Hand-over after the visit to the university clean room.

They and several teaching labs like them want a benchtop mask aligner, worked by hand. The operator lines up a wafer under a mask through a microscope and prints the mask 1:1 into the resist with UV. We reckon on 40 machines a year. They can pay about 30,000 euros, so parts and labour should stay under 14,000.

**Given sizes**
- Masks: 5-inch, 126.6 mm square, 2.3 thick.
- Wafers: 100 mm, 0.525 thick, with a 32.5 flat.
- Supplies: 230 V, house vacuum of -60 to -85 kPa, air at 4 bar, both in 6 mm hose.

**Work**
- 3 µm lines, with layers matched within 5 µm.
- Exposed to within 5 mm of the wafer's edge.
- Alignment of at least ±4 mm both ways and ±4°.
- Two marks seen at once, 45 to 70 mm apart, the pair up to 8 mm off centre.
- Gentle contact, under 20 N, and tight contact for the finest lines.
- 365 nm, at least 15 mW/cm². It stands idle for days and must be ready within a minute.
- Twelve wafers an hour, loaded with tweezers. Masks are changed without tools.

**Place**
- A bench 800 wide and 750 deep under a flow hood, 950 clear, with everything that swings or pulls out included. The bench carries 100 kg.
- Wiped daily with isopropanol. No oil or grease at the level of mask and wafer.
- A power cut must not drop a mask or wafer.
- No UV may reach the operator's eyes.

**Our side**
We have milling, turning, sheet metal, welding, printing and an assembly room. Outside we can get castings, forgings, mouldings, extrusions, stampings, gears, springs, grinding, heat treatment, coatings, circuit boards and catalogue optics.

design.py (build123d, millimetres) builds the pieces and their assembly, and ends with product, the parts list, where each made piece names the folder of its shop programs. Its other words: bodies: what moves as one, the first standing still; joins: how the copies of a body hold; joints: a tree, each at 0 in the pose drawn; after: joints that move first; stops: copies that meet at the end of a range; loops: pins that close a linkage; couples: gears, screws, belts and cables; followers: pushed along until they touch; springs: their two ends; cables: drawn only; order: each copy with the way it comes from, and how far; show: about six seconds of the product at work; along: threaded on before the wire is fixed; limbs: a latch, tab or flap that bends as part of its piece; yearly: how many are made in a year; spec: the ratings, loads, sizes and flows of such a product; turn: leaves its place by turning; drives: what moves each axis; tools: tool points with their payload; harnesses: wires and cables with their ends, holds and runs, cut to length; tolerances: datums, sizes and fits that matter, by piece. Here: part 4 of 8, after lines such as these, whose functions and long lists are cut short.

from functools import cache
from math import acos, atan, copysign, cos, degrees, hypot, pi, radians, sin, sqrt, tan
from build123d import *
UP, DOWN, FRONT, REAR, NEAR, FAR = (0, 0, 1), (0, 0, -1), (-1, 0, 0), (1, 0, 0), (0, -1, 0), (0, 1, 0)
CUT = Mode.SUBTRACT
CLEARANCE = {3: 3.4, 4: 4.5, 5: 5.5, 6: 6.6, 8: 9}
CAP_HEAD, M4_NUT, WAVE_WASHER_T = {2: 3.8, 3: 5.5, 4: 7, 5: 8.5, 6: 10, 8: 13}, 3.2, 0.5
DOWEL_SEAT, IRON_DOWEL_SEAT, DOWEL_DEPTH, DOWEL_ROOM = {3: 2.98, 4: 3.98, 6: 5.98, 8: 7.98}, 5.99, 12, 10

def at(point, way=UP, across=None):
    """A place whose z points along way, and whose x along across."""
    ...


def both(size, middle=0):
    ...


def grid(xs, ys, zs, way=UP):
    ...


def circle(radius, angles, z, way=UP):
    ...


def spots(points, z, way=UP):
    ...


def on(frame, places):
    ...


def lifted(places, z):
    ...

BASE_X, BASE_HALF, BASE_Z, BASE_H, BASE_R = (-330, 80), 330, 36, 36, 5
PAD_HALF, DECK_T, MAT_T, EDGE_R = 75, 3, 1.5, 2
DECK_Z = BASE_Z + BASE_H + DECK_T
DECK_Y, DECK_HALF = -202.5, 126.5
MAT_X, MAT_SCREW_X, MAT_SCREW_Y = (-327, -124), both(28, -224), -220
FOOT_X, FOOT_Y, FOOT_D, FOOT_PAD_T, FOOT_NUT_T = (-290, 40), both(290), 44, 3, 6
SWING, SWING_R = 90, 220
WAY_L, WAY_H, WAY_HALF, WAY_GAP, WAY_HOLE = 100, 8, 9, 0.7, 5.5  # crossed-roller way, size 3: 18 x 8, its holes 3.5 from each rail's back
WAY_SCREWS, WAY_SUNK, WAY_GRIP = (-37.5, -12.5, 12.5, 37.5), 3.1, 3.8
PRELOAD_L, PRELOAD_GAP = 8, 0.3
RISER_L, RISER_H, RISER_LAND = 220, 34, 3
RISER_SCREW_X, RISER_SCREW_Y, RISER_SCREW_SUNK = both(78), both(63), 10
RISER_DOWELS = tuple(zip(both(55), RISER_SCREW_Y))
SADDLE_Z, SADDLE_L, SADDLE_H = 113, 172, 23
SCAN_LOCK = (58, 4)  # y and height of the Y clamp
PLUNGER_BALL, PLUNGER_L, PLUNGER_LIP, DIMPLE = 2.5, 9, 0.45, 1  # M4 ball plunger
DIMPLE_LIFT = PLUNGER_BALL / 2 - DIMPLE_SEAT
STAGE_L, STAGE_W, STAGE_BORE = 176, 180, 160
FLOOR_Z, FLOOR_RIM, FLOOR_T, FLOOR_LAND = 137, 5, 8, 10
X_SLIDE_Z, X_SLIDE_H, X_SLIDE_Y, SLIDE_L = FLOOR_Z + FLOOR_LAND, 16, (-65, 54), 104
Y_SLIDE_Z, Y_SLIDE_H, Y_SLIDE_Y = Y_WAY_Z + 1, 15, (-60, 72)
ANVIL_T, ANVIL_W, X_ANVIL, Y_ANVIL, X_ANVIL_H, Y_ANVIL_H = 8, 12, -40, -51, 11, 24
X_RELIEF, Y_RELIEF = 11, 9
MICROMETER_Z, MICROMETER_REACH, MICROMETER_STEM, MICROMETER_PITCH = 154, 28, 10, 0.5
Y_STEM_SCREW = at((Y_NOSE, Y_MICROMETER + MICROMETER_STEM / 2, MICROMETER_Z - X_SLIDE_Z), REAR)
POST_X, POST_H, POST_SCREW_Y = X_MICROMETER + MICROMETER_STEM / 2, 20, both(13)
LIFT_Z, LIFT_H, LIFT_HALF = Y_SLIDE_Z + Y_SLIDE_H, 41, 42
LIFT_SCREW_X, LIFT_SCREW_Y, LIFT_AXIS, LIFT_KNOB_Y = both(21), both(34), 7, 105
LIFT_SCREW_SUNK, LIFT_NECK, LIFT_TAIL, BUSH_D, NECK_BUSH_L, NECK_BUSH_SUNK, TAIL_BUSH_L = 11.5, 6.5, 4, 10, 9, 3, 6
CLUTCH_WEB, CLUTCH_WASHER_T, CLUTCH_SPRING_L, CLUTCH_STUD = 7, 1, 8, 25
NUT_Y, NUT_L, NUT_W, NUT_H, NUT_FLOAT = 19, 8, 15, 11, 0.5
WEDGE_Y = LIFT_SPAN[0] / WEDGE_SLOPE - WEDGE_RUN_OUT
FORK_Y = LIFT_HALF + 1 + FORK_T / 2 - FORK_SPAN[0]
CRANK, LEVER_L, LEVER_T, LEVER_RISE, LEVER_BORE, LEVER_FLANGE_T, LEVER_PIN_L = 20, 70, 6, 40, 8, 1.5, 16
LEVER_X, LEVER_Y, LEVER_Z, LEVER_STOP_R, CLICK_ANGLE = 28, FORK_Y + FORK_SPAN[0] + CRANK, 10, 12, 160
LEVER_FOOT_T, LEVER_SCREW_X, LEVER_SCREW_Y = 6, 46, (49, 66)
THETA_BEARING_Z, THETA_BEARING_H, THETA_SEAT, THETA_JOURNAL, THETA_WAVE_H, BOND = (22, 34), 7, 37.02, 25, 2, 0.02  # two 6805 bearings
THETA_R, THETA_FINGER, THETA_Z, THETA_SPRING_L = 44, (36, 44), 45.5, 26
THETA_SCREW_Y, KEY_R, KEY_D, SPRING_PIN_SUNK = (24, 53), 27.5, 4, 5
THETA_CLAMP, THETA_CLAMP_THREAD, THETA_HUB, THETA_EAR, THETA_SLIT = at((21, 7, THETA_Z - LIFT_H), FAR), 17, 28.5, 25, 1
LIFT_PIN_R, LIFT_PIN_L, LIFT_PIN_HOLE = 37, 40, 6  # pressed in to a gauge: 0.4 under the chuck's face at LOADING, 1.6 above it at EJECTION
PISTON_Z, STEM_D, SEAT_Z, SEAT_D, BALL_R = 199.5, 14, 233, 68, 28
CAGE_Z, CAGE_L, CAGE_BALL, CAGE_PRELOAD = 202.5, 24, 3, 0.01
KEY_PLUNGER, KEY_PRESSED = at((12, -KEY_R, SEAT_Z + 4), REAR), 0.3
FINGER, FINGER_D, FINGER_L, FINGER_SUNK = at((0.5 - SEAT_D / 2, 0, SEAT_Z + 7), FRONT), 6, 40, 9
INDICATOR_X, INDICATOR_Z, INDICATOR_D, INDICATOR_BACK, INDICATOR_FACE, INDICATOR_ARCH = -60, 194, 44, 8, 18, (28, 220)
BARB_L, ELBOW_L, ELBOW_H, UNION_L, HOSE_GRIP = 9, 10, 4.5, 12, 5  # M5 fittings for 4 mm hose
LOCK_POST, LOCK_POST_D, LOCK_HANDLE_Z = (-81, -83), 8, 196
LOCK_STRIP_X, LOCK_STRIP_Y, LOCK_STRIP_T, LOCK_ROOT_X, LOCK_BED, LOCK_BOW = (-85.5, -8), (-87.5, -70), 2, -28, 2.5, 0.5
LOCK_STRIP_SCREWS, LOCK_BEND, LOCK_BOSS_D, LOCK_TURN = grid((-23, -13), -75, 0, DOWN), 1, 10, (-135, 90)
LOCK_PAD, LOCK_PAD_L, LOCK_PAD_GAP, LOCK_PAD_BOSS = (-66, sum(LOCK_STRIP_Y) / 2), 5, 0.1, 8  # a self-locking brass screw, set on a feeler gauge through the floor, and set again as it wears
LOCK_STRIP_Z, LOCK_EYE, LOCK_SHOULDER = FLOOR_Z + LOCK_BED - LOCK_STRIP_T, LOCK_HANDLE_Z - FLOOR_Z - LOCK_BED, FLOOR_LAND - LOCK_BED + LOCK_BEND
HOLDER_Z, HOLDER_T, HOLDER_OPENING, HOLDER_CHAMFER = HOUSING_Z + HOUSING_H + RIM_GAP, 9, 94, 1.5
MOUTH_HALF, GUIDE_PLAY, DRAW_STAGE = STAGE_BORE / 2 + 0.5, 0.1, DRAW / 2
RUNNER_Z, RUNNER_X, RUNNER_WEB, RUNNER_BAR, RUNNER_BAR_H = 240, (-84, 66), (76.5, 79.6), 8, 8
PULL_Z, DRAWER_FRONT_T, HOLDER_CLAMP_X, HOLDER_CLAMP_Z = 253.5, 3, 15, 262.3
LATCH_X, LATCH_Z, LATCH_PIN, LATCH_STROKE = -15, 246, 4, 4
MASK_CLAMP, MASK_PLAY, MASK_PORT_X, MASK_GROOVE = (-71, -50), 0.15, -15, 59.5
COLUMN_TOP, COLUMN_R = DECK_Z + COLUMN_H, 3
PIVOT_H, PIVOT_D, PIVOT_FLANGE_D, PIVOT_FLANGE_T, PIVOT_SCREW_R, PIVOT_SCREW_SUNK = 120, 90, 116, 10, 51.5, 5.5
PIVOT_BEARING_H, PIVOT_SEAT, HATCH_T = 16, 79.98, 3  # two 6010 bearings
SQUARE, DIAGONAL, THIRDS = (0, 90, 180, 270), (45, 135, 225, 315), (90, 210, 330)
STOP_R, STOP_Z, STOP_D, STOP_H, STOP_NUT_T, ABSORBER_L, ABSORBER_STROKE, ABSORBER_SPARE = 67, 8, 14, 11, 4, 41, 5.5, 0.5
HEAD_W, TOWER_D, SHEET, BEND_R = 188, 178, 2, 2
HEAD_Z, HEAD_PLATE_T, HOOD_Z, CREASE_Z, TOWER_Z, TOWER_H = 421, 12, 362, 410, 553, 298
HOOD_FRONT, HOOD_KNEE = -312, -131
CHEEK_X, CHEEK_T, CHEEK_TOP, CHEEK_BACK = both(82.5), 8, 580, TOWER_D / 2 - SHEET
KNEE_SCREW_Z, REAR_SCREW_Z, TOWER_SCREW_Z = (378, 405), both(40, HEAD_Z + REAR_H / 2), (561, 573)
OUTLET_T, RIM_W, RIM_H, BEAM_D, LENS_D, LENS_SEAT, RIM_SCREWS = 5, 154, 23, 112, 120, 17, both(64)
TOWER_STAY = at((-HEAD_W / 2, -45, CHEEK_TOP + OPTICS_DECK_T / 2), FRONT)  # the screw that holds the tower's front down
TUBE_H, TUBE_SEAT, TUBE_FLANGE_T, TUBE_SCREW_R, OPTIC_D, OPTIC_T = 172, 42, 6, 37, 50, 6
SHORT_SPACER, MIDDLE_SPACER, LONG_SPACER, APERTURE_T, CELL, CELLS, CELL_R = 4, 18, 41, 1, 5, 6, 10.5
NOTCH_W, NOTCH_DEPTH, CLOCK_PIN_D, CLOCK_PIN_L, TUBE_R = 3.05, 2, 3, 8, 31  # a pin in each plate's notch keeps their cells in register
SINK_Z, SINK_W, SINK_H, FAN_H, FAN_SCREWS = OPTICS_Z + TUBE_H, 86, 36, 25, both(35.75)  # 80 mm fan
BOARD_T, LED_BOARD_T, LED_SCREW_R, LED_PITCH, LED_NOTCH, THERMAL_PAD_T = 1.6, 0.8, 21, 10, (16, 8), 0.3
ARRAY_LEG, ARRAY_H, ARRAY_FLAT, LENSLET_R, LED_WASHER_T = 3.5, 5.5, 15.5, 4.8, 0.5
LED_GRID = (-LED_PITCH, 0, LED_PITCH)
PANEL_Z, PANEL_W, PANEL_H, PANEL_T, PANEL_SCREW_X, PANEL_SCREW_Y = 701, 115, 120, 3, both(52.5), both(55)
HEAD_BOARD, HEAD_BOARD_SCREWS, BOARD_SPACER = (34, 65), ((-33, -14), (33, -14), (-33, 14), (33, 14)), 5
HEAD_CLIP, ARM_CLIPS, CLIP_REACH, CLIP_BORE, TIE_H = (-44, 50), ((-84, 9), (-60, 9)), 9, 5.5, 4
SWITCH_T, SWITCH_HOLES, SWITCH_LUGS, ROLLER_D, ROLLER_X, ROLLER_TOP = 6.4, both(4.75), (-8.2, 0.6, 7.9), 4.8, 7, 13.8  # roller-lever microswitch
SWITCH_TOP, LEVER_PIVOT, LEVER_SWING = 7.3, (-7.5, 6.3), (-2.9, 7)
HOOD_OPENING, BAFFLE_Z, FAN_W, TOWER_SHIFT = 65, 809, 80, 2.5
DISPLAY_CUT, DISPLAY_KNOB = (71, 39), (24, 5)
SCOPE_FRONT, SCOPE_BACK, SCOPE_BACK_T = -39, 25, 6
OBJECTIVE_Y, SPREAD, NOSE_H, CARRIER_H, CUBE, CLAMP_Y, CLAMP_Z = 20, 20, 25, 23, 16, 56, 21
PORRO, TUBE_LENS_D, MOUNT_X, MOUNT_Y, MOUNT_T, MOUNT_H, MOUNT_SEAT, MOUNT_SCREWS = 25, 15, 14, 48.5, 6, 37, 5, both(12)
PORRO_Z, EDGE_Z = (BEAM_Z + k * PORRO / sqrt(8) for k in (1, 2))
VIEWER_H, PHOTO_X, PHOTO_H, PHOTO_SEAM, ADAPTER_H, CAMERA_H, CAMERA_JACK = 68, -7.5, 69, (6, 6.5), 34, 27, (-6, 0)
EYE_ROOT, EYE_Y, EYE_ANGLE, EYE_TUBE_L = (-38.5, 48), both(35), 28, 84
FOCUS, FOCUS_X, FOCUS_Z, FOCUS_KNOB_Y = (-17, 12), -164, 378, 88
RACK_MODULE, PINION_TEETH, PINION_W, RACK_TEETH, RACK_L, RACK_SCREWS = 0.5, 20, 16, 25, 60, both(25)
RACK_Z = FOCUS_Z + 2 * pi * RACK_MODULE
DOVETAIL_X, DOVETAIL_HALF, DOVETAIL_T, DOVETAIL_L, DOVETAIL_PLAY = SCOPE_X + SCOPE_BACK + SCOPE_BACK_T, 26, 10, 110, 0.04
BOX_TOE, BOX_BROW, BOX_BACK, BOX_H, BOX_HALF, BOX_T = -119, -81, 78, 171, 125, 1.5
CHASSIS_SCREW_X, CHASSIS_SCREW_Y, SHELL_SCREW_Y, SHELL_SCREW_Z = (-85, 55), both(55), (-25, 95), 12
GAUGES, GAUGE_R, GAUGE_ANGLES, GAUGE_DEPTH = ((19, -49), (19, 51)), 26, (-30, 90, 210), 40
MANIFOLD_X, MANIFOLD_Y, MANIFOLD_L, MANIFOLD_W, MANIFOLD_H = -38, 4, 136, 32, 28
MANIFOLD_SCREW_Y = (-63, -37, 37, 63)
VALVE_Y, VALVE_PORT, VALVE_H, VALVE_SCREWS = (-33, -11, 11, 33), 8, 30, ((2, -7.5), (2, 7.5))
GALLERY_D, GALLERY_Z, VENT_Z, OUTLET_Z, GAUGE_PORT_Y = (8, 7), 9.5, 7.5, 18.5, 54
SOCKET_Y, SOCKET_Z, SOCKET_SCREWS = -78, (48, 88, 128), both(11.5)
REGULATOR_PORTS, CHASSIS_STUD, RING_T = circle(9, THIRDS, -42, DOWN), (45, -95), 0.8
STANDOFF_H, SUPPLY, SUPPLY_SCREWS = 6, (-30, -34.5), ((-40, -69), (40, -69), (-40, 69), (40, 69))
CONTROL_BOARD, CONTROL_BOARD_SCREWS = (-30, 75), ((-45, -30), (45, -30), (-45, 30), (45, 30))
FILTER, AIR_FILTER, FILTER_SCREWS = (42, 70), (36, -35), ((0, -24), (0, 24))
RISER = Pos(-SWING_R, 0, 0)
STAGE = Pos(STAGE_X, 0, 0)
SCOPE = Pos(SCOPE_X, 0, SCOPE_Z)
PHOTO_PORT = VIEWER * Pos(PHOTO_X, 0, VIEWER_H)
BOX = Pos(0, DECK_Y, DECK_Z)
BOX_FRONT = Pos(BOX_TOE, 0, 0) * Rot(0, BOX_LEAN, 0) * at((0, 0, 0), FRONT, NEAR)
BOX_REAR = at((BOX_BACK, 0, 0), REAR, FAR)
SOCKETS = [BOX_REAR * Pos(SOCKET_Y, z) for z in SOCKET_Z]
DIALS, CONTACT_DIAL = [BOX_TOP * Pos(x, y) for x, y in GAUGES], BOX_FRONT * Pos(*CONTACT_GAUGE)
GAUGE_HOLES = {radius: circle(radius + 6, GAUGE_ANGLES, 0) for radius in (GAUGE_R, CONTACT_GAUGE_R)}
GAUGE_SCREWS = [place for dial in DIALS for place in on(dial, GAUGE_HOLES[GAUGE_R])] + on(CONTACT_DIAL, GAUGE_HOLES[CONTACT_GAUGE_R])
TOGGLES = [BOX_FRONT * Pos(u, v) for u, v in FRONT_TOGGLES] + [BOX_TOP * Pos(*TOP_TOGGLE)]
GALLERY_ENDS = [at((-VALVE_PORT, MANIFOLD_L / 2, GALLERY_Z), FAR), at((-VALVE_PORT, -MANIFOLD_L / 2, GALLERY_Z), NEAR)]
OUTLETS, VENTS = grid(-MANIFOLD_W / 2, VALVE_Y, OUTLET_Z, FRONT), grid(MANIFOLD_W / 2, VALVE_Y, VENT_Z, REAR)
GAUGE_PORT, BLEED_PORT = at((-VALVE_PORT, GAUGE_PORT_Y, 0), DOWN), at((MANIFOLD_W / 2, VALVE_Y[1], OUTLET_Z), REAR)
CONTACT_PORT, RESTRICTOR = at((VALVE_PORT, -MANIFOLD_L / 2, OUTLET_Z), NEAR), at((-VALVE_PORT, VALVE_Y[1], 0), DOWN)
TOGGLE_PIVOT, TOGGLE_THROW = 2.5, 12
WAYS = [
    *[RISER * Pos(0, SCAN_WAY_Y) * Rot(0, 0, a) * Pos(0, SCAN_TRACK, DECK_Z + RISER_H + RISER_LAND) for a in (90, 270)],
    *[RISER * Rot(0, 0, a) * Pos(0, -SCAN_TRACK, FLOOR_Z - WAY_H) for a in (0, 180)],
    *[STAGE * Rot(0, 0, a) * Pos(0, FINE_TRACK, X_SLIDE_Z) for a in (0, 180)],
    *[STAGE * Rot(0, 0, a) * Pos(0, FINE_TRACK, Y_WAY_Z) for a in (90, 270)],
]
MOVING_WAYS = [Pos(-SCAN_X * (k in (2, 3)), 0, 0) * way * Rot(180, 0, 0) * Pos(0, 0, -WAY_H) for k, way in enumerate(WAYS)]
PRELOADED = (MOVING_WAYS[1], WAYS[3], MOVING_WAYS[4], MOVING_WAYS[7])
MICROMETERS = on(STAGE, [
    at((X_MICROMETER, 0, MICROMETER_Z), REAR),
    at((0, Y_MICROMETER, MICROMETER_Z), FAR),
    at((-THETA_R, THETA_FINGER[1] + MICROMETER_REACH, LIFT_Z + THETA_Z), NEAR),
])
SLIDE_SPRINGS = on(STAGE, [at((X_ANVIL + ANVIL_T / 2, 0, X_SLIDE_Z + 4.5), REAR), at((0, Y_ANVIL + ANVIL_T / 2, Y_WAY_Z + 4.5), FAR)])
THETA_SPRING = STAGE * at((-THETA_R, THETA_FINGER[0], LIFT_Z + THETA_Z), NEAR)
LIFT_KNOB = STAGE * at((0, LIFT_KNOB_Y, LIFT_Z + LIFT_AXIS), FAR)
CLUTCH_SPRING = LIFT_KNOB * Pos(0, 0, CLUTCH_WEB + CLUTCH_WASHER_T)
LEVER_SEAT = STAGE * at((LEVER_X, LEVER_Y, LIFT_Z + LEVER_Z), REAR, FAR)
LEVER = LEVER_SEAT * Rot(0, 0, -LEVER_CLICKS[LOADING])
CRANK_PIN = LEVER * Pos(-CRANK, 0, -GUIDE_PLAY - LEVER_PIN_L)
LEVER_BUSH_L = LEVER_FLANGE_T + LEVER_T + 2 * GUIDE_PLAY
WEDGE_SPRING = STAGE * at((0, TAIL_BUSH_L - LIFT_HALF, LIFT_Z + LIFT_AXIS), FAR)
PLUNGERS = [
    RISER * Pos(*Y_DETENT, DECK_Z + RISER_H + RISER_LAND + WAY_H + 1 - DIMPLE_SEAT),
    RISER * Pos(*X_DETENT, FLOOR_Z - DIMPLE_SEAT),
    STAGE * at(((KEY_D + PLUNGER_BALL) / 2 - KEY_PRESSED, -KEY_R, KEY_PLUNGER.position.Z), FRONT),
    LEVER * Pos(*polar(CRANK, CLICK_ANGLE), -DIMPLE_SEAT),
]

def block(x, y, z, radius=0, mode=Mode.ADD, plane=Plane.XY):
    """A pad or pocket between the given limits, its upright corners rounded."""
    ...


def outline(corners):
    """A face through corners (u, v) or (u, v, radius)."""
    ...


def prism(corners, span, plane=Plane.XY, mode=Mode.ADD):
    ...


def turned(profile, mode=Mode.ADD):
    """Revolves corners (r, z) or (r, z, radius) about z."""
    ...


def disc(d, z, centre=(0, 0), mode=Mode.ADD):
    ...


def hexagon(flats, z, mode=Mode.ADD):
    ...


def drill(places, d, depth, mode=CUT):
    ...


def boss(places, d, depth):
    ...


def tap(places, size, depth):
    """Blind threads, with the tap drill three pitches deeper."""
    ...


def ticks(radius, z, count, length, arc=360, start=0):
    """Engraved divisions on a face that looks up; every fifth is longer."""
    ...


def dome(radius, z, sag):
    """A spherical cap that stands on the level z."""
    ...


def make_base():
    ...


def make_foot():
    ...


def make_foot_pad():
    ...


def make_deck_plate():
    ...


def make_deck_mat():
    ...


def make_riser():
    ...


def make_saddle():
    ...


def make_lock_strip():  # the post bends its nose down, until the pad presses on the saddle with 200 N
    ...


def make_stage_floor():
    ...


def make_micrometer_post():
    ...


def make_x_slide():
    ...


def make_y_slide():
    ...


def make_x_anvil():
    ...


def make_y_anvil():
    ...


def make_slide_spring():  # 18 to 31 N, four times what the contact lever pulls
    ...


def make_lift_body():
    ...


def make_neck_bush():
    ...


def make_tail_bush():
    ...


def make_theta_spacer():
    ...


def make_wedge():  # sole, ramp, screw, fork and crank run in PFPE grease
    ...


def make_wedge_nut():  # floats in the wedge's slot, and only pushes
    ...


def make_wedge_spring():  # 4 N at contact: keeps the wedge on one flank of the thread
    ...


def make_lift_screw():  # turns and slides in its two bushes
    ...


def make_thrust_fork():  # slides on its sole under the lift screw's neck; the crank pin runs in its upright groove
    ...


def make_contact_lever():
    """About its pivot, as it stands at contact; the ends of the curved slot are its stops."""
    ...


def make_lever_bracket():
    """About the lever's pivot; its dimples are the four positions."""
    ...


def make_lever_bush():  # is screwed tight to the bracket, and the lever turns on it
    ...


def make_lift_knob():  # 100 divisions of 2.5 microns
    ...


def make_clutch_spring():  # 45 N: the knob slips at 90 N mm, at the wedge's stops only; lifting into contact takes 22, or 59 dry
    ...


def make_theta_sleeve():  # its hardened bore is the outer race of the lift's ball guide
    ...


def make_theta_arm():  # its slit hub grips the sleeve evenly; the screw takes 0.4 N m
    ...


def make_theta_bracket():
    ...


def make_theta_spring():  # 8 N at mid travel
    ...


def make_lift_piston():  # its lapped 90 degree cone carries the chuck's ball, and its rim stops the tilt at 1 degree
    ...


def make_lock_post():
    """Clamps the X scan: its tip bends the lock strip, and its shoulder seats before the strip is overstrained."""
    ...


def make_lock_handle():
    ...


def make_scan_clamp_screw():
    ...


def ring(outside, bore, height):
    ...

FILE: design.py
def make_manifold():
    with BuildPart() as manifold:
        block(both(MANIFOLD_W / 2), both(MANIFOLD_L / 2), (0, MANIFOLD_H), 1)
        # The vacuum gallery is drilled from both ends, and the contact gauge's passage from the near one; all are tapped M10 x 1
        for end, d in zip(GALLERY_ENDS, GALLERY_D):
            drill([end], d, MANIFOLD_L / 2)
        drill([CONTACT_PORT], 6.5, MANIFOLD_L / 2 + VALVE_Y[1] + 3)
        drill(GALLERY_ENDS + [CONTACT_PORT], 9, 11)
        drill(GALLERY_ENDS + [CONTACT_PORT], 10, 8)
        # Each valve joins its outlet to the gallery, or to its vent
        for x, depth in ((-VALVE_PORT, GALLERY_Z), (0, OUTLET_Z), (VALVE_PORT, VENT_Z)):
            drill(grid(x, VALVE_Y, 0, DOWN), 2, depth)
        drill([RESTRICTOR], 2.5, GALLERY_Z)
        drill([RESTRICTOR], 3, 5)
        drill(OUTLETS + VENTS + [GAUGE_PORT], 5, 5)
        drill([BLEED_PORT], 5, MANIFOLD_W / 2 - VALVE_PORT)
        drill(OUTLETS + [BLEED_PORT], 4.2, MANIFOLD_W / 2 + 2)
        drill([GAUGE_PORT], 4.2, GALLERY_Z)
        drill(VENTS, 4.2, MANIFOLD_W / 2 - VALVE_PORT + 2)
        tap([at((u, y + v, 0), DOWN) for y in VALVE_Y for u, v in VALVE_SCREWS], 3, 6)
        tap(grid(0, MANIFOLD_SCREW_Y, MANIFOLD_H), 3, 6)
    return manifold.part


# ---- Standard parts
@cache
def cap_screw(size, length):
    with BuildPart() as screw:
        turned([(0, -length), (size / 2, -length), (size / 2, 0), (CAP_HEAD[size] / 2, 0), (CAP_HEAD[size] / 2, size, size / 10), (0, size)])
        hexagon({2: 1.5, 3: 2.5, 4: 3, 5: 4, 6: 5, 8: 6}[size], (0.45 * size, size), CUT)
    return screw.part


@cache
def flat_screw(size, length):
    with BuildPart() as screw:
        turned([(0, -length), (size / 2, -length), (size / 2, -0.62 * size), (1.12 * size, 0), (0, 0)])
        hexagon({3: 2, 4: 2.5, 6: 4}[size], (-0.44 * size, 0), CUT)
    return screw.part


@cache
def button_screw(size, length):
    with BuildPart() as screw:
        turned([(0, -length), (size / 2, -length), (size / 2, 0), (0.95 * size, 0), (0.95 * size, 0.1 * size), (0.65 * size, 0.55 * size, 0.45 * size), (0, 0.55 * size)])
        hexagon({3: 2, 4: 2.5}[size], (0.2 * size, size), CUT)
    return screw.part


@cache
def set_screw(size, length):
    with BuildPart() as screw:
        disc(size, (-length, 0))
        hexagon(size / 2, (-2, 0), CUT)
    return screw.part


@cache
def nut(size, flats, height):
    with BuildPart() as piece:
        hexagon(flats, (0, height))
        disc(size, (0, height), mode=CUT)
    return piece.part


def lock_nut(size, flats, body, height):
    with BuildPart() as piece:
        hexagon(flats, (0, body))
        disc(0.9 * flats, (body, height))
        disc(size, (0, height), mode=CUT)
    return piece.part


@cache
def dowel(d, length):
    with BuildPart() as pin:
        disc(d, (0, length))
        chamfer(pin.edges().filter_by(GeomType.CIRCLE), d / 10)
    return pin.part


def ball(d):
    with BuildPart() as piece:
        Sphere(d / 2)
    return piece.part


def revolved(*profile):
    with BuildPart() as piece:
        turned(profile)
    return piece.part


def o_ring(bore, cord):
    with BuildPart() as piece:
        Torus((bore + cord) / 2, cord / 2)
    return piece.part


def slab(length, width, height):
    with BuildPart() as piece:
        block(both(length / 2), both(width / 2), (0, height))
    return piece.part


# ---- Bought units
def way_rail(rollers):
    """One rail of a crossed-roller way; the roller cage is drawn on the fixed one."""
    vee = [(-WAY_GAP, 2), (-WAY_GAP - 2, 4), (-WAY_GAP, 6)]
    cage = [(-WAY_GAP, 2.03), (WAY_GAP, 2.03), (WAY_GAP + 1.97, 4), (WAY_GAP, 5.97), (-WAY_GAP, 5.97)]
    with BuildPart() as rail:
        prism([(-WAY_HALF, 0), (-WAY_GAP, 0), *(cage if rollers else vee), (-WAY_GAP, WAY_H), (-WAY_HALF, WAY_H)], both(WAY_L / 2), Plane.YZ)
        drill(grid(WAY_SCREWS, -WAY_HOLE, WAY_H), 3.3 if rollers else 4, WAY_H)
        drill(grid(WAY_SCREWS, -WAY_HOLE, WAY_H), 6, WAY_SUNK)
    return rail.part


def micrometer_thimble():
    with BuildPart() as thimble:
        turned([(0, -45), (4, -45, 1.5), (4, -42), (15, -42, 1.5), (15, -29, 1), (10, -28), (10, -17), (8.5, -14), (7.05, -14), (7.05, -27), (3.25, -27), (3.25, MICROMETER_REACH - 1), (0, MICROMETER_REACH - 1)])
        dome(3.25, MICROMETER_REACH - 1, 1)
        with Locations((0, 0, -35.5)):
            with PolarLocations(15.3, 30):
                Cylinder(0.8, 14, mode=CUT)
    return thimble.part


def ball_cage():
    orbit, rows = (STEM_D + CAGE_BALL) / 2, 6
    with BuildPart() as cage:
        add(ring(2 * orbit + 2, 2 * orbit - 2, CAGE_L))
        for k in range(rows):
            with Locations(*circle(orbit, range(10 * k, 360, 60), CAGE_L * (k + 0.5) / rows)):
                Sphere(CAGE_BALL / 2)
    return cage.part


def plunger_body():
    """About the centre of its ball."""
    foot, pocket = PLUNGER_LIP - PLUNGER_L, PLUNGER_BALL / 2 + 0.03
    return revolved((0, foot), (2, foot), (2, PLUNGER_LIP), (pocket, PLUNGER_LIP), (pocket, -2.1), (0, -2.1))


def indicator_case():
    """About the crossing of its case's axis and its plunger's; the display looks along z, and the plunger along y."""
    rim = INDICATOR_D / 2
    with BuildPart() as case:
        turned([(0, -INDICATOR_BACK), (9, -INDICATOR_BACK), (9, 1 - INDICATOR_BACK), (rim, 1 - INDICATOR_BACK), (rim, INDICATOR_FACE, 1.5), (0, INDICATOR_FACE)])
        block(both(15), (-2, 11), (INDICATOR_FACE - 0.5, INDICATOR_FACE), 1, CUT)
        boss(grid(both(7), -11, INDICATOR_FACE + 1), 6, 1)
        boss([at((0, rim + 8, 0), FAR)], 8, 12)
        drill([at((0, rim + 8, 0), FAR)], 4.06, 34)
        drill([at((0, 0, -INDICATOR_BACK), DOWN)], 4, 5.5)
    return case.part


def indicator_plunger():
    return revolved((0, -42), (2, -42), (2, -2), (7, -2), (7, 0), (0, 0))


def latch_body():
    with BuildPart() as body:
        disc(6, (-9, 0))
        hexagon(8, (0, 5))
        disc(LATCH_PIN + 0.06, (-9, 5), mode=CUT)
    return body.part


def latch_pin():
    tip = RUNNER_WEB[0] + 0.3 - STAGE_W / 2
    return revolved((0, tip), (LATCH_PIN / 2, tip, 0.4), (LATCH_PIN / 2, 5), (4, 5), (4, 10), (6, 11), (6, 15, 1.5), (0, 15))


def absorber_body():
    """About the face of its stop bush."""
    tail = -ABSORBER_SPARE - ABSORBER_L
    return revolved((0, tail), (4, tail), (4, -ABSORBER_SPARE), (1.43, -ABSORBER_SPARE), (1.43, -ABSORBER_SPARE - 16), (0, -ABSORBER_SPARE - 16))


def barb():
    """M5 fitting for 4 mm hose."""
    with BuildPart() as fitting:
        turned([(0.9, -3.5), (2.5, -3.5), (2.5, 3), (1.3, 3), (1.3, 6), (1.7, 6), (1.2, BARB_L), (0.9, BARB_L)])
        hexagon(7, (0, 3))
        disc(1.8, (0, 3), mode=CUT)
    return fitting.part


def barb_elbow():
    with BuildPart() as fitting:
        disc(5, (-3.5, 0))
        block(both(3.5), both(3.5), (0, 8), 1)
        boss([at((ELBOW_L, 0, ELBOW_H), REAR)], 3, 7)
        drill([at((ELBOW_L, 0, ELBOW_H), REAR)], 1.6, ELBOW_L)
        disc(1.8, (-3.5, 5.5), mode=CUT)
    return fitting.part


def barb_union():
    """Passes a panel with its M6 thread; a barb at each end."""
    with BuildPart() as fitting:
        turned([(0.9, -UNION_L), (1.2, -UNION_L), (1.7, -9), (1.3, -9), (1.3, -6), (3, -6), (3, 0), (0.9, 0)])
        add(barb())
    return fitting.part


def vent_filter():
    with BuildPart() as piece:
        turned([(1.2, -3.5), (2.5, -3.5), (2.5, 3), (3, 3), (2.2, 10), (0, 10), (0, 8), (1.2, 8)])
        hexagon(7, (0, 3))
        disc(2.4, (0, 3), mode=CUT)
    return piece.part


def restrictor():
    with BuildPart() as piece:
        add(set_screw(3, 3))
        disc(0.4, (-3, 0), mode=CUT)
    return piece.part


def push_fitting():
    with BuildPart() as fitting:
        hexagon(12, (0, 10))
        disc(10, (-7, 15))
        disc(4, (-7, 15), mode=CUT)
    return fitting.part


def bulkhead():
    with BuildPart() as fitting:
        hexagon(17, (0, 5))
        disc(12, (-16, 12))
        disc(6, (-16, 12), mode=CUT)
    return fitting.part


def gland():
    with BuildPart() as piece:
        turned([(0, -8), (6, -8), (6, 5.5), (8.4, 5.5), (8.4, 16), (6, 22), (0, 22)])
        hexagon(15, (0, 3.5))
        disc(6.5, (-8, 22), mode=CUT)
    return piece.part


def video_socket():  # BNC at both ends
    with BuildPart() as piece:
        turned([(0, -19), (4.8, -19), (4.8, -8), (6.35, -8), (6.35, 3), (4.8, 3), (4.8, 14), (4.15, 14), (4.15, 6), (0, 6)])
        hexagon(16, (0, 3))
    return piece.part


def shaft_nut():
    with BuildPart() as piece:
        turned([(25, 0), (29.5, 0), (35, 3), (35, 11), (25, 11)])
        with PolarLocations(35, 4):
            Box(5, 6, 30, mode=CUT)
    return piece.part


def lens(d, edge, sag, land=3):
    with BuildPart() as piece:
        disc(d, (0, edge))
        dome(d / 2 - land, edge, sag)
    return piece.part


def fly_eye():
    reach = 0.75 * CELL
    with BuildPart() as cell:
        add(lens(2 * reach, 0.2, CELL_R - sqrt(CELL_R ** 2 - reach ** 2), 0))
        block(both(CELL / 2 - 0.05), both(CELL / 2 - 0.05), (0, CELL), mode=Mode.INTERSECT)
    with BuildPart() as plate:
        disc(OPTIC_D, (0, OPTIC_T))
        block(both(NOTCH_W / 2), (-OPTIC_D, NOTCH_DEPTH - OPTIC_D / 2), (0, OPTIC_T), mode=CUT)
        with Locations((0, 0, OPTIC_T)), GridLocations(CELL, CELL, CELLS, CELLS):
            add(cell.part)
    return plate.part


def led_lenses():
    """Nine lenslets on a plate that stands on three legs over the LEDs; its flat clears their plug."""
    with BuildPart() as array:
        disc(OPTIC_D, (ARRAY_LEG, ARRAY_H))
        block(both(OPTIC_D), (-OPTIC_D, -ARRAY_FLAT), (0, ARRAY_H), mode=CUT)
        with Locations(*grid(LED_GRID, LED_GRID, ARRAY_H)):
            Sphere(LENSLET_R, 0, 90, align=(Align.CENTER, Align.CENTER, Align.MIN))
        boss(circle(LED_SCREW_R, THIRDS, ARRAY_LEG), 6, ARRAY_LEG)
        drill(circle(LED_SCREW_R, THIRDS, ARRAY_H), CLEARANCE[3], ARRAY_H)
    return array.part


def fan_frame():
    with BuildPart() as frame:
        block(both(FAN_W / 2), both(FAN_W / 2), (0, FAN_H), 4)
        disc(77, (0, FAN_H), mode=CUT)
        block(both(39), both(2), (0, 3))
        block(both(2), both(39), (0, 3))
        disc(32, (0, 3))
        disc(26, (3, 20))
        drill(grid(FAN_SCREWS, FAN_SCREWS, FAN_H), CLEARANCE[4], FAN_H)
    return frame.part


def fan_rotor():
    with BuildPart() as rotor:
        disc(32, (4, 23))
        with Locations(*[Rot(0, 0, 360 * k / 7) * Pos(25, 0, 13.5) * Rot(40, 0, 0) for k in range(7)]):
            Box(23, 16, 1)
        disc(26.1, (4, 20.05), mode=CUT)
    return rotor.part


def snap_case(width, height, depth, panel):
    """The body of a panel unit, with a barb on each side behind the panel."""
    block(both(width / 2), both(height / 2), (-depth, 0))
    for side in both(1):
        prism([(side * width / 2, -panel), (side * (width / 2 + 0.7), -panel), (side * width / 2, -panel - 6)], both(height / 4), Plane.XZ)


def display_case():
    with BuildPart() as case:
        block(both(39.5), both(21.5), (0, 4), 3)
        chamfer(case.edges().group_by(Axis.Z)[-1], 1.5)
        block(both(33), both(16), (2, 4), 1, CUT)
        snap_case(DISPLAY_CUT[0] - 0.3, DISPLAY_CUT[1] - 0.3, 36, PANEL_T)
    return case.part


def display_face():
    with BuildPart() as face:
        block(both(32.8), both(15.8), (0, 0.6), 1)
        block((-19, 6), (-10, 13), (0.3, 0.6), mode=CUT)
    return face.part


def viewer_body():
    """The trinocular head, on its ring dovetail."""
    def plan(z, front, back, half, radius):
        return Plane.XY.offset(z) * outline([(front, -half, 5), (back, -half, radius), (back, half, radius), (front, half, 5)])

    face = Pos(EYE_ROOT[0], 0, EYE_ROOT[1]) * Rot(0, EYE_ANGLE - 90, 0)
    with BuildPart() as head:
        with BuildSketch(Plane.XZ):
            with BuildLine():
                Polyline((-30, 65), (-60, 65), (-60, 17), (40, 17), (40, 19))
                ThreePointArc((40, 19), (7, 48), (-30, 65))
            make_face()
        extrude(amount=36, both=True)
        fillet(head.edges().filter_by(GeomType.CIRCLE), 1.8)
        extrude(plan(17, -51, 38, 36, 22), 60, dir=UP, mode=Mode.INTERSECT)
        loft([plan(0, -31, 30, 29, 20), plan(17, -51, 38, 36, 22)])
        loft([plan(19, -48, 36, 27, 15), plan(42, -43, 27, 24, 14), plan(VIEWER_H, -36, 10, 19, 12)])
        with Locations(face):
            Box(120, 120, 40, align=(Align.CENTER, Align.CENTER, Align.MIN), mode=CUT)
        extrude(plan(17, -60, 45, 45, 22) - plan(17, -50.5, 37.5, 35.5, 21.5), 0.6, dir=UP, mode=CUT)
        screw = [at((-5.5, -35, 12), NEAR)]
        boss(screw, 3, 3)
        drill(screw, 1.3, 0.8)
        disc(41.9, (-7.5, 0))
        disc(22, (VIEWER_H - 9, VIEWER_H), (PHOTO_X, 0), CUT)
        disc(18, (-7.5, -2), mode=CUT)
    return head.part


def eye_tube():
    with BuildPart() as tube:
        with BuildSketch():
            with Locations((0, 7)):
                RectangleRounded(39, 54, 9)
        for z, width, length in ((36, 36, 51), (64, 32, 47)):
            with BuildSketch(Plane.XY.offset(z)):
                with Locations((0, 7.5)):
                    RectangleRounded(width, length, width / 2 - 0.5)
        loft(ruled=True)
        fillet(tube.edges().group_by(Axis.Z)[-1], 1.5)
        prism([(-16, 0), (-20, 38), (-25, 38), (-25, 0)], both(25), Plane.YZ, CUT)
        turned([(0, 60), (15.5, 60), (15.5, 68), (14.8, 68), (14.8, 69), (15.5, 69), (15.5, 79, 1), (13, 80), (13, EYE_TUBE_L), (0, EYE_TUBE_L)])
        disc(23.2, (55, EYE_TUBE_L), mode=CUT)
    return tube.part


def eyepiece():
    """For the 23.2 tube."""
    with BuildPart() as piece:
        turned([(0, -22), (11.58, -22), (11.58, 0), (14, 0), (14, 7), (15.5, 8), (15.5, 18, 1), (13.5, 23, 1), (9, 23), (9, 21), (0, 21)])
        drill(circle(19.7, range(0, 360, 36), 17), 10, 8)
    return piece.part


def camera():
    with BuildPart() as body:
        block(both(14.5), both(14.5), (0, CAMERA_H), 3)
        chamfer(body.edges().group_by(Axis.Z)[-1], 1)
        block((-11, 2), (5, CAMERA_H - 3), (14.2, 15), 1, CUT, Plane.XZ)
        disc(25.4, (0, 5), mode=CUT)
        disc(9.6, (CAMERA_H, CAMERA_H + 10), CAMERA_JACK)
    return body.part


def glass_prism(corners, width):
    with BuildPart() as piece:
        prism(corners, both(width / 2), Plane.YZ)
    return piece.part


def gauge_case(radius):
    with BuildPart() as case:
        turned([(0, -26), (radius, -26), (radius, 0), (radius + 10, 0), (radius + 10, 1.5), (radius + 3, 1.5), (radius + 2.5, 4.5, 1.5), (radius - 0.5, 4.5), (radius - 0.5, 1), (0, 1)])
        disc(10, (-GAUGE_DEPTH, -26))
        disc(4, (-GAUGE_DEPTH, -28), mode=CUT)
        drill(lifted(GAUGE_HOLES[radius], 1.5), CLEARANCE[3], 1.5)
    return case.part


def gauge_dial(radius):
    with BuildPart() as dial:
        disc(2 * radius - 1.2, (1, 2))
        ticks(radius - 2, 2, 50, 2.5, 270, -135)
    return dial.part


def gauge_pointer(radius):
    with BuildPart() as pointer:
        prism([(-7, -1), (radius - 6, -0.3), (radius - 6, 0.3), (-7, 1)], (2.4, 2.8))
        disc(5, (2, 3))
    return pointer.part


def gauge_window(radius):
    return revolved((0, 3.3), (radius - 0.5, 3.3), (radius - 0.5, 4.3), (0, 4.3))


def solenoid_valve():
    with BuildPart() as valve:
        block(both(12), both(10.5), (0, VALVE_H), 2)
        block((-12, -2), both(7.5), (-14, 0), 1)
        drill(spots(VALVE_SCREWS, VALVE_H), CLEARANCE[3], VALVE_H)
        drill(grid((-VALVE_PORT, 0, VALVE_PORT), 0, VALVE_H), 2, 4)
    return valve.part


def toggle_body():
    with BuildPart() as body:
        block(both(7), both(11), (-18, -BOX_T), 1)
        disc(12, (-BOX_T, 4.5))
        disc(7, (TOGGLE_PIVOT - 3.5, 5), mode=CUT)
        boss([at((4, 0, TOGGLE_PIVOT), REAR)], 1.5, 8)
    return body.part


def toggle_lever():
    with BuildPart() as lever:
        turned([(0, -2), (1.7, -2), (1.7, 9), (2.6, 17, 2.2), (0, 17)])
        boss([at((2.8, 0, 0), REAR)], 4, 5.6)
        drill([at((4, 0, 0), REAR)], 1.56, 8)
    return lever.part


def socket(coupling):
    with BuildPart() as piece:
        block(both(15), both(15), (0, 2), 3)
        disc(19, (-12, 0))
        disc(coupling, (2, 14))
        drill(grid(SOCKET_SCREWS, SOCKET_SCREWS, 2), CLEARANCE[3], 2)
    return piece.part


def signal_plug(coupling):
    with BuildPart() as plug:
        turned([(coupling / 2, 0), (10.5, 0), (10.5, 11, 1), (9, 11), (9, 13), (9.8, 13), (9.8, 24, 2), (6.5, 27), (6.5, 36), (0, 36), (0, 8), (coupling / 2, 8)])
        block(both(4), both(11), (29, 36), 2)
        boss(grid(-6, both(8), 32.5, FRONT), 4.5, 12)
    return plug.part


def mains_plug(coupling):
    with BuildPart() as plug:
        turned([(coupling / 2, 0), (12, 0), (12, 17, 1), (10, 17), (10, 19), (10.5, 19), (10.5, 31, 2), (6, 37), (4, 48), (0, 48), (0, 8), (coupling / 2, 8)])
        with Locations((0, 0, 9)):
            with PolarLocations(12.6, 12):
                Cylinder(1.5, 14, mode=CUT)
    return plug.part


def air_regulator():
    with BuildPart() as body:
        turned([(0, -34), (16, -34, 1), (16, -BOX_T), (14, -BOX_T), (14, 9), (12.5, 9), (12.5, 31, 2), (0, 31)])
        boss(REGULATOR_PORTS, 11, 8)
        drill(REGULATOR_PORTS, 4, 16)
        disc(24, (-28, -22), mode=CUT)
    return body.part


def fluted_nut(size, outside, height):
    with BuildPart() as piece:
        turned([(size / 2, 0), (outside / 2, 0), (outside / 2, height, 1), (size / 2, height)])
        with PolarLocations(outside / 2 + 0.6, 16):
            Cylinder(1.3, 3 * height, mode=CUT)
    return piece.part


def timer():
    with BuildPart() as unit:
        block(both(24), both(24), (0, 6), 2)
        block(both(18), (0, 17), (5.5, 6), 1, CUT)
        boss(grid((-15, -5, 5, 15), -12, 7), 7, 1)
        snap_case(44.7, 44.7, 62, BOX_T)
    return unit.part


def rocker_switch():
    with BuildPart() as unit:
        block(both(10.5), both(7.5), (0, 2), 1)
        prism([(-8, 2), (8, 2), (8, 5)], both(5), Plane.XZ)
        snap_case(19, 12.7, 14, BOX_T)
    return unit.part


def power_supply():
    with BuildPart() as unit:
        block(both(48.5), both(73), (0, BOARD_T), 2)
        block(both(48.5), both(64.5), (0, 30), 1)
        block(both(36), (50, 64.5), (14, 30), mode=CUT)
        drill(spots(SUPPLY_SCREWS, BOARD_T), CLEARANCE[3], BOARD_T)
    return unit.part


def make_control_board():  # the start relay, the valves' diodes and all 24 V plugs
    with BuildPart() as board:
        block(both(50), both(35), (0, BOARD_T), 2)
        drill(spots(CONTROL_BOARD_SCREWS, BOARD_T), 3.2, BOARD_T)
    return board.part


def line_filter():
    with BuildPart() as unit:
        block(both(9), both(29), (0, BOARD_T), 3)
        block(both(9), both(18), (0, 22), 4)
        drill(spots(FILTER_SCREWS, BOARD_T), CLEARANCE[3], BOARD_T)
        boss(grid(0, both(10), 30), 11, 8)
        drill(grid(0, both(10), 30), 4, 20)
        block(both(5), both(14), (5, 16), 2, CUT)
    return unit.part


def cover_switch():
    with BuildPart() as body:
        block(both(9.9), (-2.9, SWITCH_TOP), (0, SWITCH_T), 0.5)
        for x in (LEVER_PIVOT[0], -2.4):
            block(both(1.3, x), (5.2, SWITCH_TOP), both(1.95, SWITCH_T / 2), mode=CUT)
        disc(1, (0, SWITCH_T), LEVER_PIVOT)
        for x in SWITCH_LUGS:
            block(both(0.25, x), (-6.4, -2.9), both(1.5, SWITCH_T / 2))
        drill(grid(SWITCH_HOLES, 0, SWITCH_T), 2.35, SWITCH_T)
    return body.part


def switch_lever():
    """With its roller and plunger, as the shut cover presses it."""
    axle, width = (ROLLER_X, ROLLER_TOP - ROLLER_D / 2), both(1.9, SWITCH_T / 2)
    with BuildPart() as lever:
        prism([(-9.4, 7.55), (-7.9, 7.55), (-7.9, 6.9), (-7.1, 6.9), (-7.1, 8.1), (ROLLER_X + 1.2, 8.1), (ROLLER_X + 1.2, axle[1]), (ROLLER_X - 1.2, axle[1]), (ROLLER_X - 2.5, 8.6), (-9.4, 8.6)], width)
        block((-3.4, -1.4), (6, 8.1), both(1.5, SWITCH_T / 2))
        disc(1.9, width, LEVER_PIVOT)
        disc(1.06, width, LEVER_PIVOT, CUT)
        disc(ROLLER_D, both(1.6, SWITCH_T / 2), axle)
    return lever.part


def tie_mount():
    with BuildPart() as mount:
        block(both(6.5), both(6.5), (0, 1.2), 1.5)
        block(both(3.5), both(2), (0, TIE_H), 0.5)
        block(both(1.8), both(2), (1.2, TIE_H - 1.2), mode=CUT)
    return mount.part


def cable_clip(bore):
    """A P-clip; the cable runs along its y, CLIP_REACH from the screw."""
    with BuildPart() as clip:
        block((-4.5, CLIP_REACH), both(4.5), (0, 2))
        boss([at((CLIP_REACH, 4.5, bore / 2 + 1), FAR)], bore + 1.9, 9)
        drill([at((CLIP_REACH, 4.5, bore / 2 + 1), FAR)], bore, 9)
        disc(CLEARANCE[3], (0, 2), mode=CUT)
    return clip.part


def each(places, piece):
    return [place * piece for place in places]


if __name__ == "__main__":
    decks = [Pos(0, DECK_Y, DECK_Z - DECK_T), Pos(0, -DECK_Y, DECK_Z) * Rot(180, 0, 0)]
    mats = [Pos(0, DECK_Y, DECK_Z), Pos(0, -DECK_Y, DECK_Z + MAT_T) * Rot(180, 0, 0)]
    theta_bearings = on(STAGE, grid(0, 0, [LIFT_Z + z for z in THETA_BEARING_Z]))
    mask_clamp, drawer_front = STAGE * Pos(*MASK_CLAMP, HOLDER_Z), STAGE * at((RUNNER_X[0], 0, PULL_Z), FRONT, NEAR)
    stem_screws = on(STAGE, [at((POST_X, 0, MICROMETER_Z + 11)), Pos(-1, 0, X_SLIDE_Z) * Y_STEM_SCREW, at((-THETA_R, THETA_FINGER[1] + MICROMETER_REACH - 5, LIFT_Z + THETA_Z + 11))])
    pivot_bearings = grid(0, 0, (COLUMN_TOP - PIVOT_BEARING_H, COLUMN_TOP - PIVOT_H))
    outlet = Pos(0, -SWING_R, HOOD_Z - OUTLET_T - RIM_H)
    knee_screws, rear_screws, tower_screws = (grid(CHEEK_X, y, zs, FAR) for y, zs in ((HOOD_KNEE, KNEE_SCREW_Z), (TOWER_D / 2, REAR_SCREW_Z), (TOWER_D / 2, TOWER_SCREW_Z)))
    tower_screws.append(TOWER_STAY)
    led_board = Pos(0, 0, SINK_Z - THERMAL_PAD_T) * Rot(180, 0, 0)
    led_screws = on(led_board, circle(LED_SCREW_R, THIRDS, LED_BOARD_T + ARRAY_H))
    fields = [SCOPE * Rot(0, 0, a) * Pos(0, OBJECTIVE_Y, 0) for a in (0, 180)]
    prism_mounts = [SCOPE * at((0, y, PORRO_Z), way, REAR) for y, way in ((MOUNT_Y, FAR), (-MOUNT_Y, NEAR))]
    slide_x = SCOPE_BACK + SCOPE_BACK_T
    rack, gib = Pos(FOCUS_X - RACK_MODULE * PINION_TEETH / 2, 0, RACK_Z), Pos(DOVETAIL_X, 0, FOCUS_Z)
    slide_top = SCOPE * Pos(slide_x, 0, DOVETAIL_L)
    focus_ends = [at((FOCUS_X, 0, FOCUS_Z), way, REAR) for way in (FAR, NEAR)]
    adapter = PHOTO_PORT * Pos(0, 0, PHOTO_H) * Rot(0, 0, 35)
    front, rear = BOX * BOX_FRONT, BOX * BOX_REAR
    dials, sockets, toggles = on(BOX, DIALS), on(BOX, SOCKETS), on(BOX, TOGGLES)
    contact_dial, gauge_screws = BOX * CONTACT_DIAL * Rot(0, 0, 90), on(BOX, GAUGE_SCREWS)
    socket_screws = [p for place in sockets for p in on(place, grid(SOCKET_SCREWS, SOCKET_SCREWS, 0))]
    head_board = Pos(*HEAD_BOARD, HEAD_Z + HEAD_PLATE_T + BOARD_SPACER)

    assembly = Compound(children=[
        Pos(0, 0, BASE_Z) * make_base(),  # Base-1
        *each(grid(FOOT_X, FOOT_Y, FOOT_PAD_T), make_foot()),  # Foot
        *each(grid(FOOT_X, FOOT_Y, 0), make_foot_pad()),  # Foot pad
        *each(grid(FOOT_X, FOOT_Y, BASE_Z - FOOT_NUT_T), nut(12, 18, FOOT_NUT_T)),  # Foot nut
        *each(decks, make_deck_plate()),  # Deck plate
        *each(mats, make_deck_mat()),  # Deck mat
        *each(grid(MAT_SCREW_X, both(MAT_SCREW_Y), DECK_Z + MAT_T) + grid(CHASSIS_SCREW_X, [y - DECK_Y for y in CHASSIS_SCREW_Y], DECK_Z), button_screw(4, 12)),  # Deck screw

        RISER * Pos(0, 0, DECK_Z) * make_riser(),  # Riser-1
        *each(on(RISER, grid(RISER_SCREW_X, RISER_SCREW_Y, DECK_Z + RISER_H - RISER_SCREW_SUNK)), cap_screw(6, 35)),  # Riser screw
        *each(on(RISER, spots(RISER_DOWELS, DECK_Z - DOWEL_DEPTH)), dowel(6, 20)),  # Riser dowel
        *each(WAYS, way_rail(True)),  # Fixed way
        *each(MOVING_WAYS, way_rail(False)),  # Moving way
        *each([p for way in WAYS for p in on(way, grid(WAY_SCREWS, -WAY_HOLE, WAY_H - WAY_SUNK))], cap_screw(3, 10)),  # Fixed way screw
        *each([p for way in MOVING_WAYS for p in on(way, grid(WAY_SCREWS, -WAY_HOLE, -WAY_GRIP, DOWN))], cap_screw(4, 8)),  # Moving way screw
        *each([p for way in PRELOADED for p in on(way, grid(WAY_SCREWS, -WAY_HALF - PRELOAD_L, WAY_H / 2, NEAR))], set_screw(3, PRELOAD_L)),  # Preload screw
        RISER * Pos(0, 0, SADDLE_Z) * make_saddle(),  # Saddle-1
        RISER * at((-SADDLE_L / 2 - 2, SCAN_LOCK[0], SADDLE_Z + SCAN_LOCK[1]), FRONT) * make_scan_clamp_screw(),  # Scan clamp screw-1
        *each(PLUNGERS, plunger_body()),  # Ball plunger
        *each([place * Pos(0, 0, -pressed) for place, pressed in zip(PLUNGERS, (0, DIMPLE_LIFT, KEY_PRESSED, 0))], ball(PLUNGER_BALL)),  # Plunger ball
        STAGE * Pos(0, 0, FLOOR_Z) * make_stage_floor(),  # Stage floor-1
        STAGE * Pos(0, 0, FLOOR_Z - 13) * dowel(6, 20),  # Scan stop pin-1

        STAGE * Pos(0, 0, LOCK_STRIP_Z) * make_lock_strip(),  # Lock strip-1
        *each(on(STAGE * Pos(0, 0, LOCK_STRIP_Z), LOCK_STRIP_SCREWS), flat_screw(3, 8)),  # Lock strip screw
        STAGE * Pos(*LOCK_PAD, SADDLE_Z + SADDLE_H + LOCK_PAD_GAP + LOCK_PAD_L) * set_screw(4, LOCK_PAD_L),  # Lock pad-1
        STAGE * Pos(*LOCK_POST, FLOOR_Z + LOCK_BED) * make_lock_post(),  # Lock post-1
        STAGE * at((*LOCK_POST, LOCK_HANDLE_Z), FRONT) * make_lock_handle(),  # Lock handle-1
        STAGE * Pos(POST_X, 0, FLOOR_Z + FLOOR_T) * make_micrometer_post(),  # Micrometer post-1
        *each(on(STAGE, grid(POST_X, POST_SCREW_Y, FLOOR_Z + FLOOR_T + POST_H)), cap_screw(4, 25)),  # Post screw
        *each(MICROMETERS, revolved((3.25, -21), (7, -21), (7, -9), (9, -9), (9, -3), (7, -3), (7, 0), (5, 0), (5, MICROMETER_STEM), (3.25, MICROMETER_STEM))),  # Micrometer sleeve
        *each(MICROMETERS, micrometer_thimble()),  # Micrometer thimble
        *each(stem_screws, set_screw(4, 6)),  # Stem screw
        STAGE * Pos(0, 0, X_SLIDE_Z) * make_x_slide(),  # X slide-1
        STAGE * Pos(0, 0, Y_SLIDE_Z) * make_y_slide(),  # Y slide-1
        STAGE * Pos(X_ANVIL, 0, X_SLIDE_Z + X_RELIEF) * make_x_anvil(),  # X anvil-1
        STAGE * Pos(0, Y_ANVIL, Y_SLIDE_Z + Y_RELIEF) * Rot(0, 0, 90) * make_y_anvil(),  # Y anvil-1
        *each(on(STAGE, [Pos(X_ANVIL, 0, X_SLIDE_Z + X_SLIDE_H), Pos(0, Y_ANVIL, LIFT_Z)]), flat_screw(4, 12)),  # Anvil screw
        *each(SLIDE_SPRINGS, make_slide_spring()),  # Slide spring
        STAGE * Pos(0, 0, LIFT_Z) * make_lift_body(),  # Lift body-1
        *each(on(STAGE, grid(LIFT_SCREW_X, LIFT_SCREW_Y, LIFT_Z + LIFT_H - LIFT_SCREW_SUNK)), cap_screw(4, 35)),  # Lift body screw
        STAGE * at((0, LIFT_HALF - NECK_BUSH_SUNK, LIFT_Z + LIFT_AXIS), NEAR) * make_neck_bush(),  # Neck bush-1
        STAGE * at((0, -LIFT_HALF, LIFT_Z + LIFT_AXIS), FAR) * make_tail_bush(),  # Tail bush-1
        WEDGE_SPRING * make_wedge_spring(),  # Wedge spring-1
        STAGE * Pos(0, WEDGE_Y, LIFT_Z) * make_wedge(),  # Wedge-1
        STAGE * at((0, WEDGE_Y + NUT_Y, LIFT_Z + LIFT_AXIS), FAR, REAR) * make_wedge_nut(),  # Wedge nut-1
        STAGE * at((0, 0, LIFT_Z + LIFT_AXIS), FAR) * make_lift_screw(),  # Lift screw-1
        STAGE * Pos(0, FORK_Y, LIFT_Z + LIFT_AXIS) * make_thrust_fork(),  # Thrust fork-1
        LEVER_SEAT * make_lever_bracket(),  # Lever bracket-1
        *each(on(STAGE, grid(LEVER_SCREW_X, LEVER_SCREW_Y, LIFT_Z + LEVER_FOOT_T)), cap_screw(4, 16)),  # Lever bracket screw
        LEVER_SEAT * Pos(0, LEVER_STOP_R, -LEVER_T) * dowel(4, LEVER_PIN_L),  # Lever stop pin-1
        LEVER * Pos(0, 0, -GUIDE_PLAY - LEVER_T) * make_contact_lever(),  # Contact lever-1
        CRANK_PIN * dowel(4, LEVER_PIN_L),  # Crank pin-1
        LEVER_SEAT * Pos(0, 0, -LEVER_BUSH_L) * make_lever_bush(),  # Lever bush-1
        LEVER_SEAT * at((0, 0, -LEVER_BUSH_L), DOWN) * button_screw(4, 16),  # Lever screw-1
        LIFT_KNOB * make_lift_knob(),  # Lift knob-1
        *each([LIFT_KNOB * Pos(0, 0, z) for z in (-CLUTCH_WASHER_T, CLUTCH_WEB)], ring(10, 5.3, CLUTCH_WASHER_T)),  # Clutch washer
        CLUTCH_SPRING * make_clutch_spring(),  # Clutch spring-1
        CLUTCH_SPRING * Pos(0, 0, CLUTCH_SPRING_L) * ring(10, 5.3, CLUTCH_WASHER_T),  # Clutch nut washer-1
        CLUTCH_SPRING * Pos(0, 0, CLUTCH_SPRING_L + CLUTCH_WASHER_T) * lock_nut(5, 8, 4.7, 6.2),  # Clutch nut-1
        *each(theta_bearings, ring(37, 28.9, THETA_BEARING_H)),  # Theta bearing outer
        *each(theta_bearings, ring(28.8, THETA_JOURNAL, THETA_BEARING_H)),  # Theta bearing inner
        theta_bearings[0] * Pos(0, 0, THETA_BEARING_H) * make_theta_spacer(),  # Theta spacer-1
        theta_bearings[1] * Pos(0, 0, -THETA_WAVE_H) * ring(36.5, 32, THETA_WAVE_H),  # Theta wave spring-1
        theta_bearings[0] * make_theta_sleeve(),  # Theta sleeve-1
        STAGE * Pos(0, 0, LIFT_Z + LIFT_H) * make_theta_arm(),  # Theta arm-1
        STAGE * Pos(0, 0, LIFT_Z + LIFT_H) * THETA_CLAMP * cap_screw(3, 16),  # Theta arm screw-1
        STAGE * Pos(0, -KEY_R, LIFT_Z + LIFT_H + 1) * dowel(KEY_D, 20),  # Key pin-1
        *each(on(STAGE, circle(LIFT_PIN_R, THIRDS, LIFT_Z + LIFT_H + 1)), dowel(KEY_D, LIFT_PIN_L)),  # Lift pin
        STAGE * Pos(-THETA_R, 0, LIFT_Z) * make_theta_bracket(),  # Theta bracket-1
        *each(on(STAGE, grid(-THETA_R, THETA_SCREW_Y, LIFT_Z + 12)), cap_screw(4, 20)),  # Theta bracket screw
        STAGE * at((INDICATOR_X, 0, INDICATOR_Z), FRONT, NEAR) * indicator_case(),  # Lift indicator-1
        STAGE * Pos(INDICATOR_X, 0, FINGER.position.Z - FINGER_D / 2) * indicator_plunger(),  # Indicator plunger-1
        STAGE * at((8 - THETA_R, 0, INDICATOR_Z), REAR) * cap_screw(4, 20),  # Indicator screw-1
        THETA_SPRING * make_theta_spring(),  # Theta spring-1
        THETA_SPRING * Pos(0, 0, -SPRING_PIN_SUNK) * dowel(4, 8),  # Theta seat pin-1
        STAGE * Pos(0, 0, PISTON_Z) * make_lift_piston(),  # Lift piston-1
        STAGE * Pos(0, 0, CAGE_Z) * ball_cage(),  # Ball cage-1
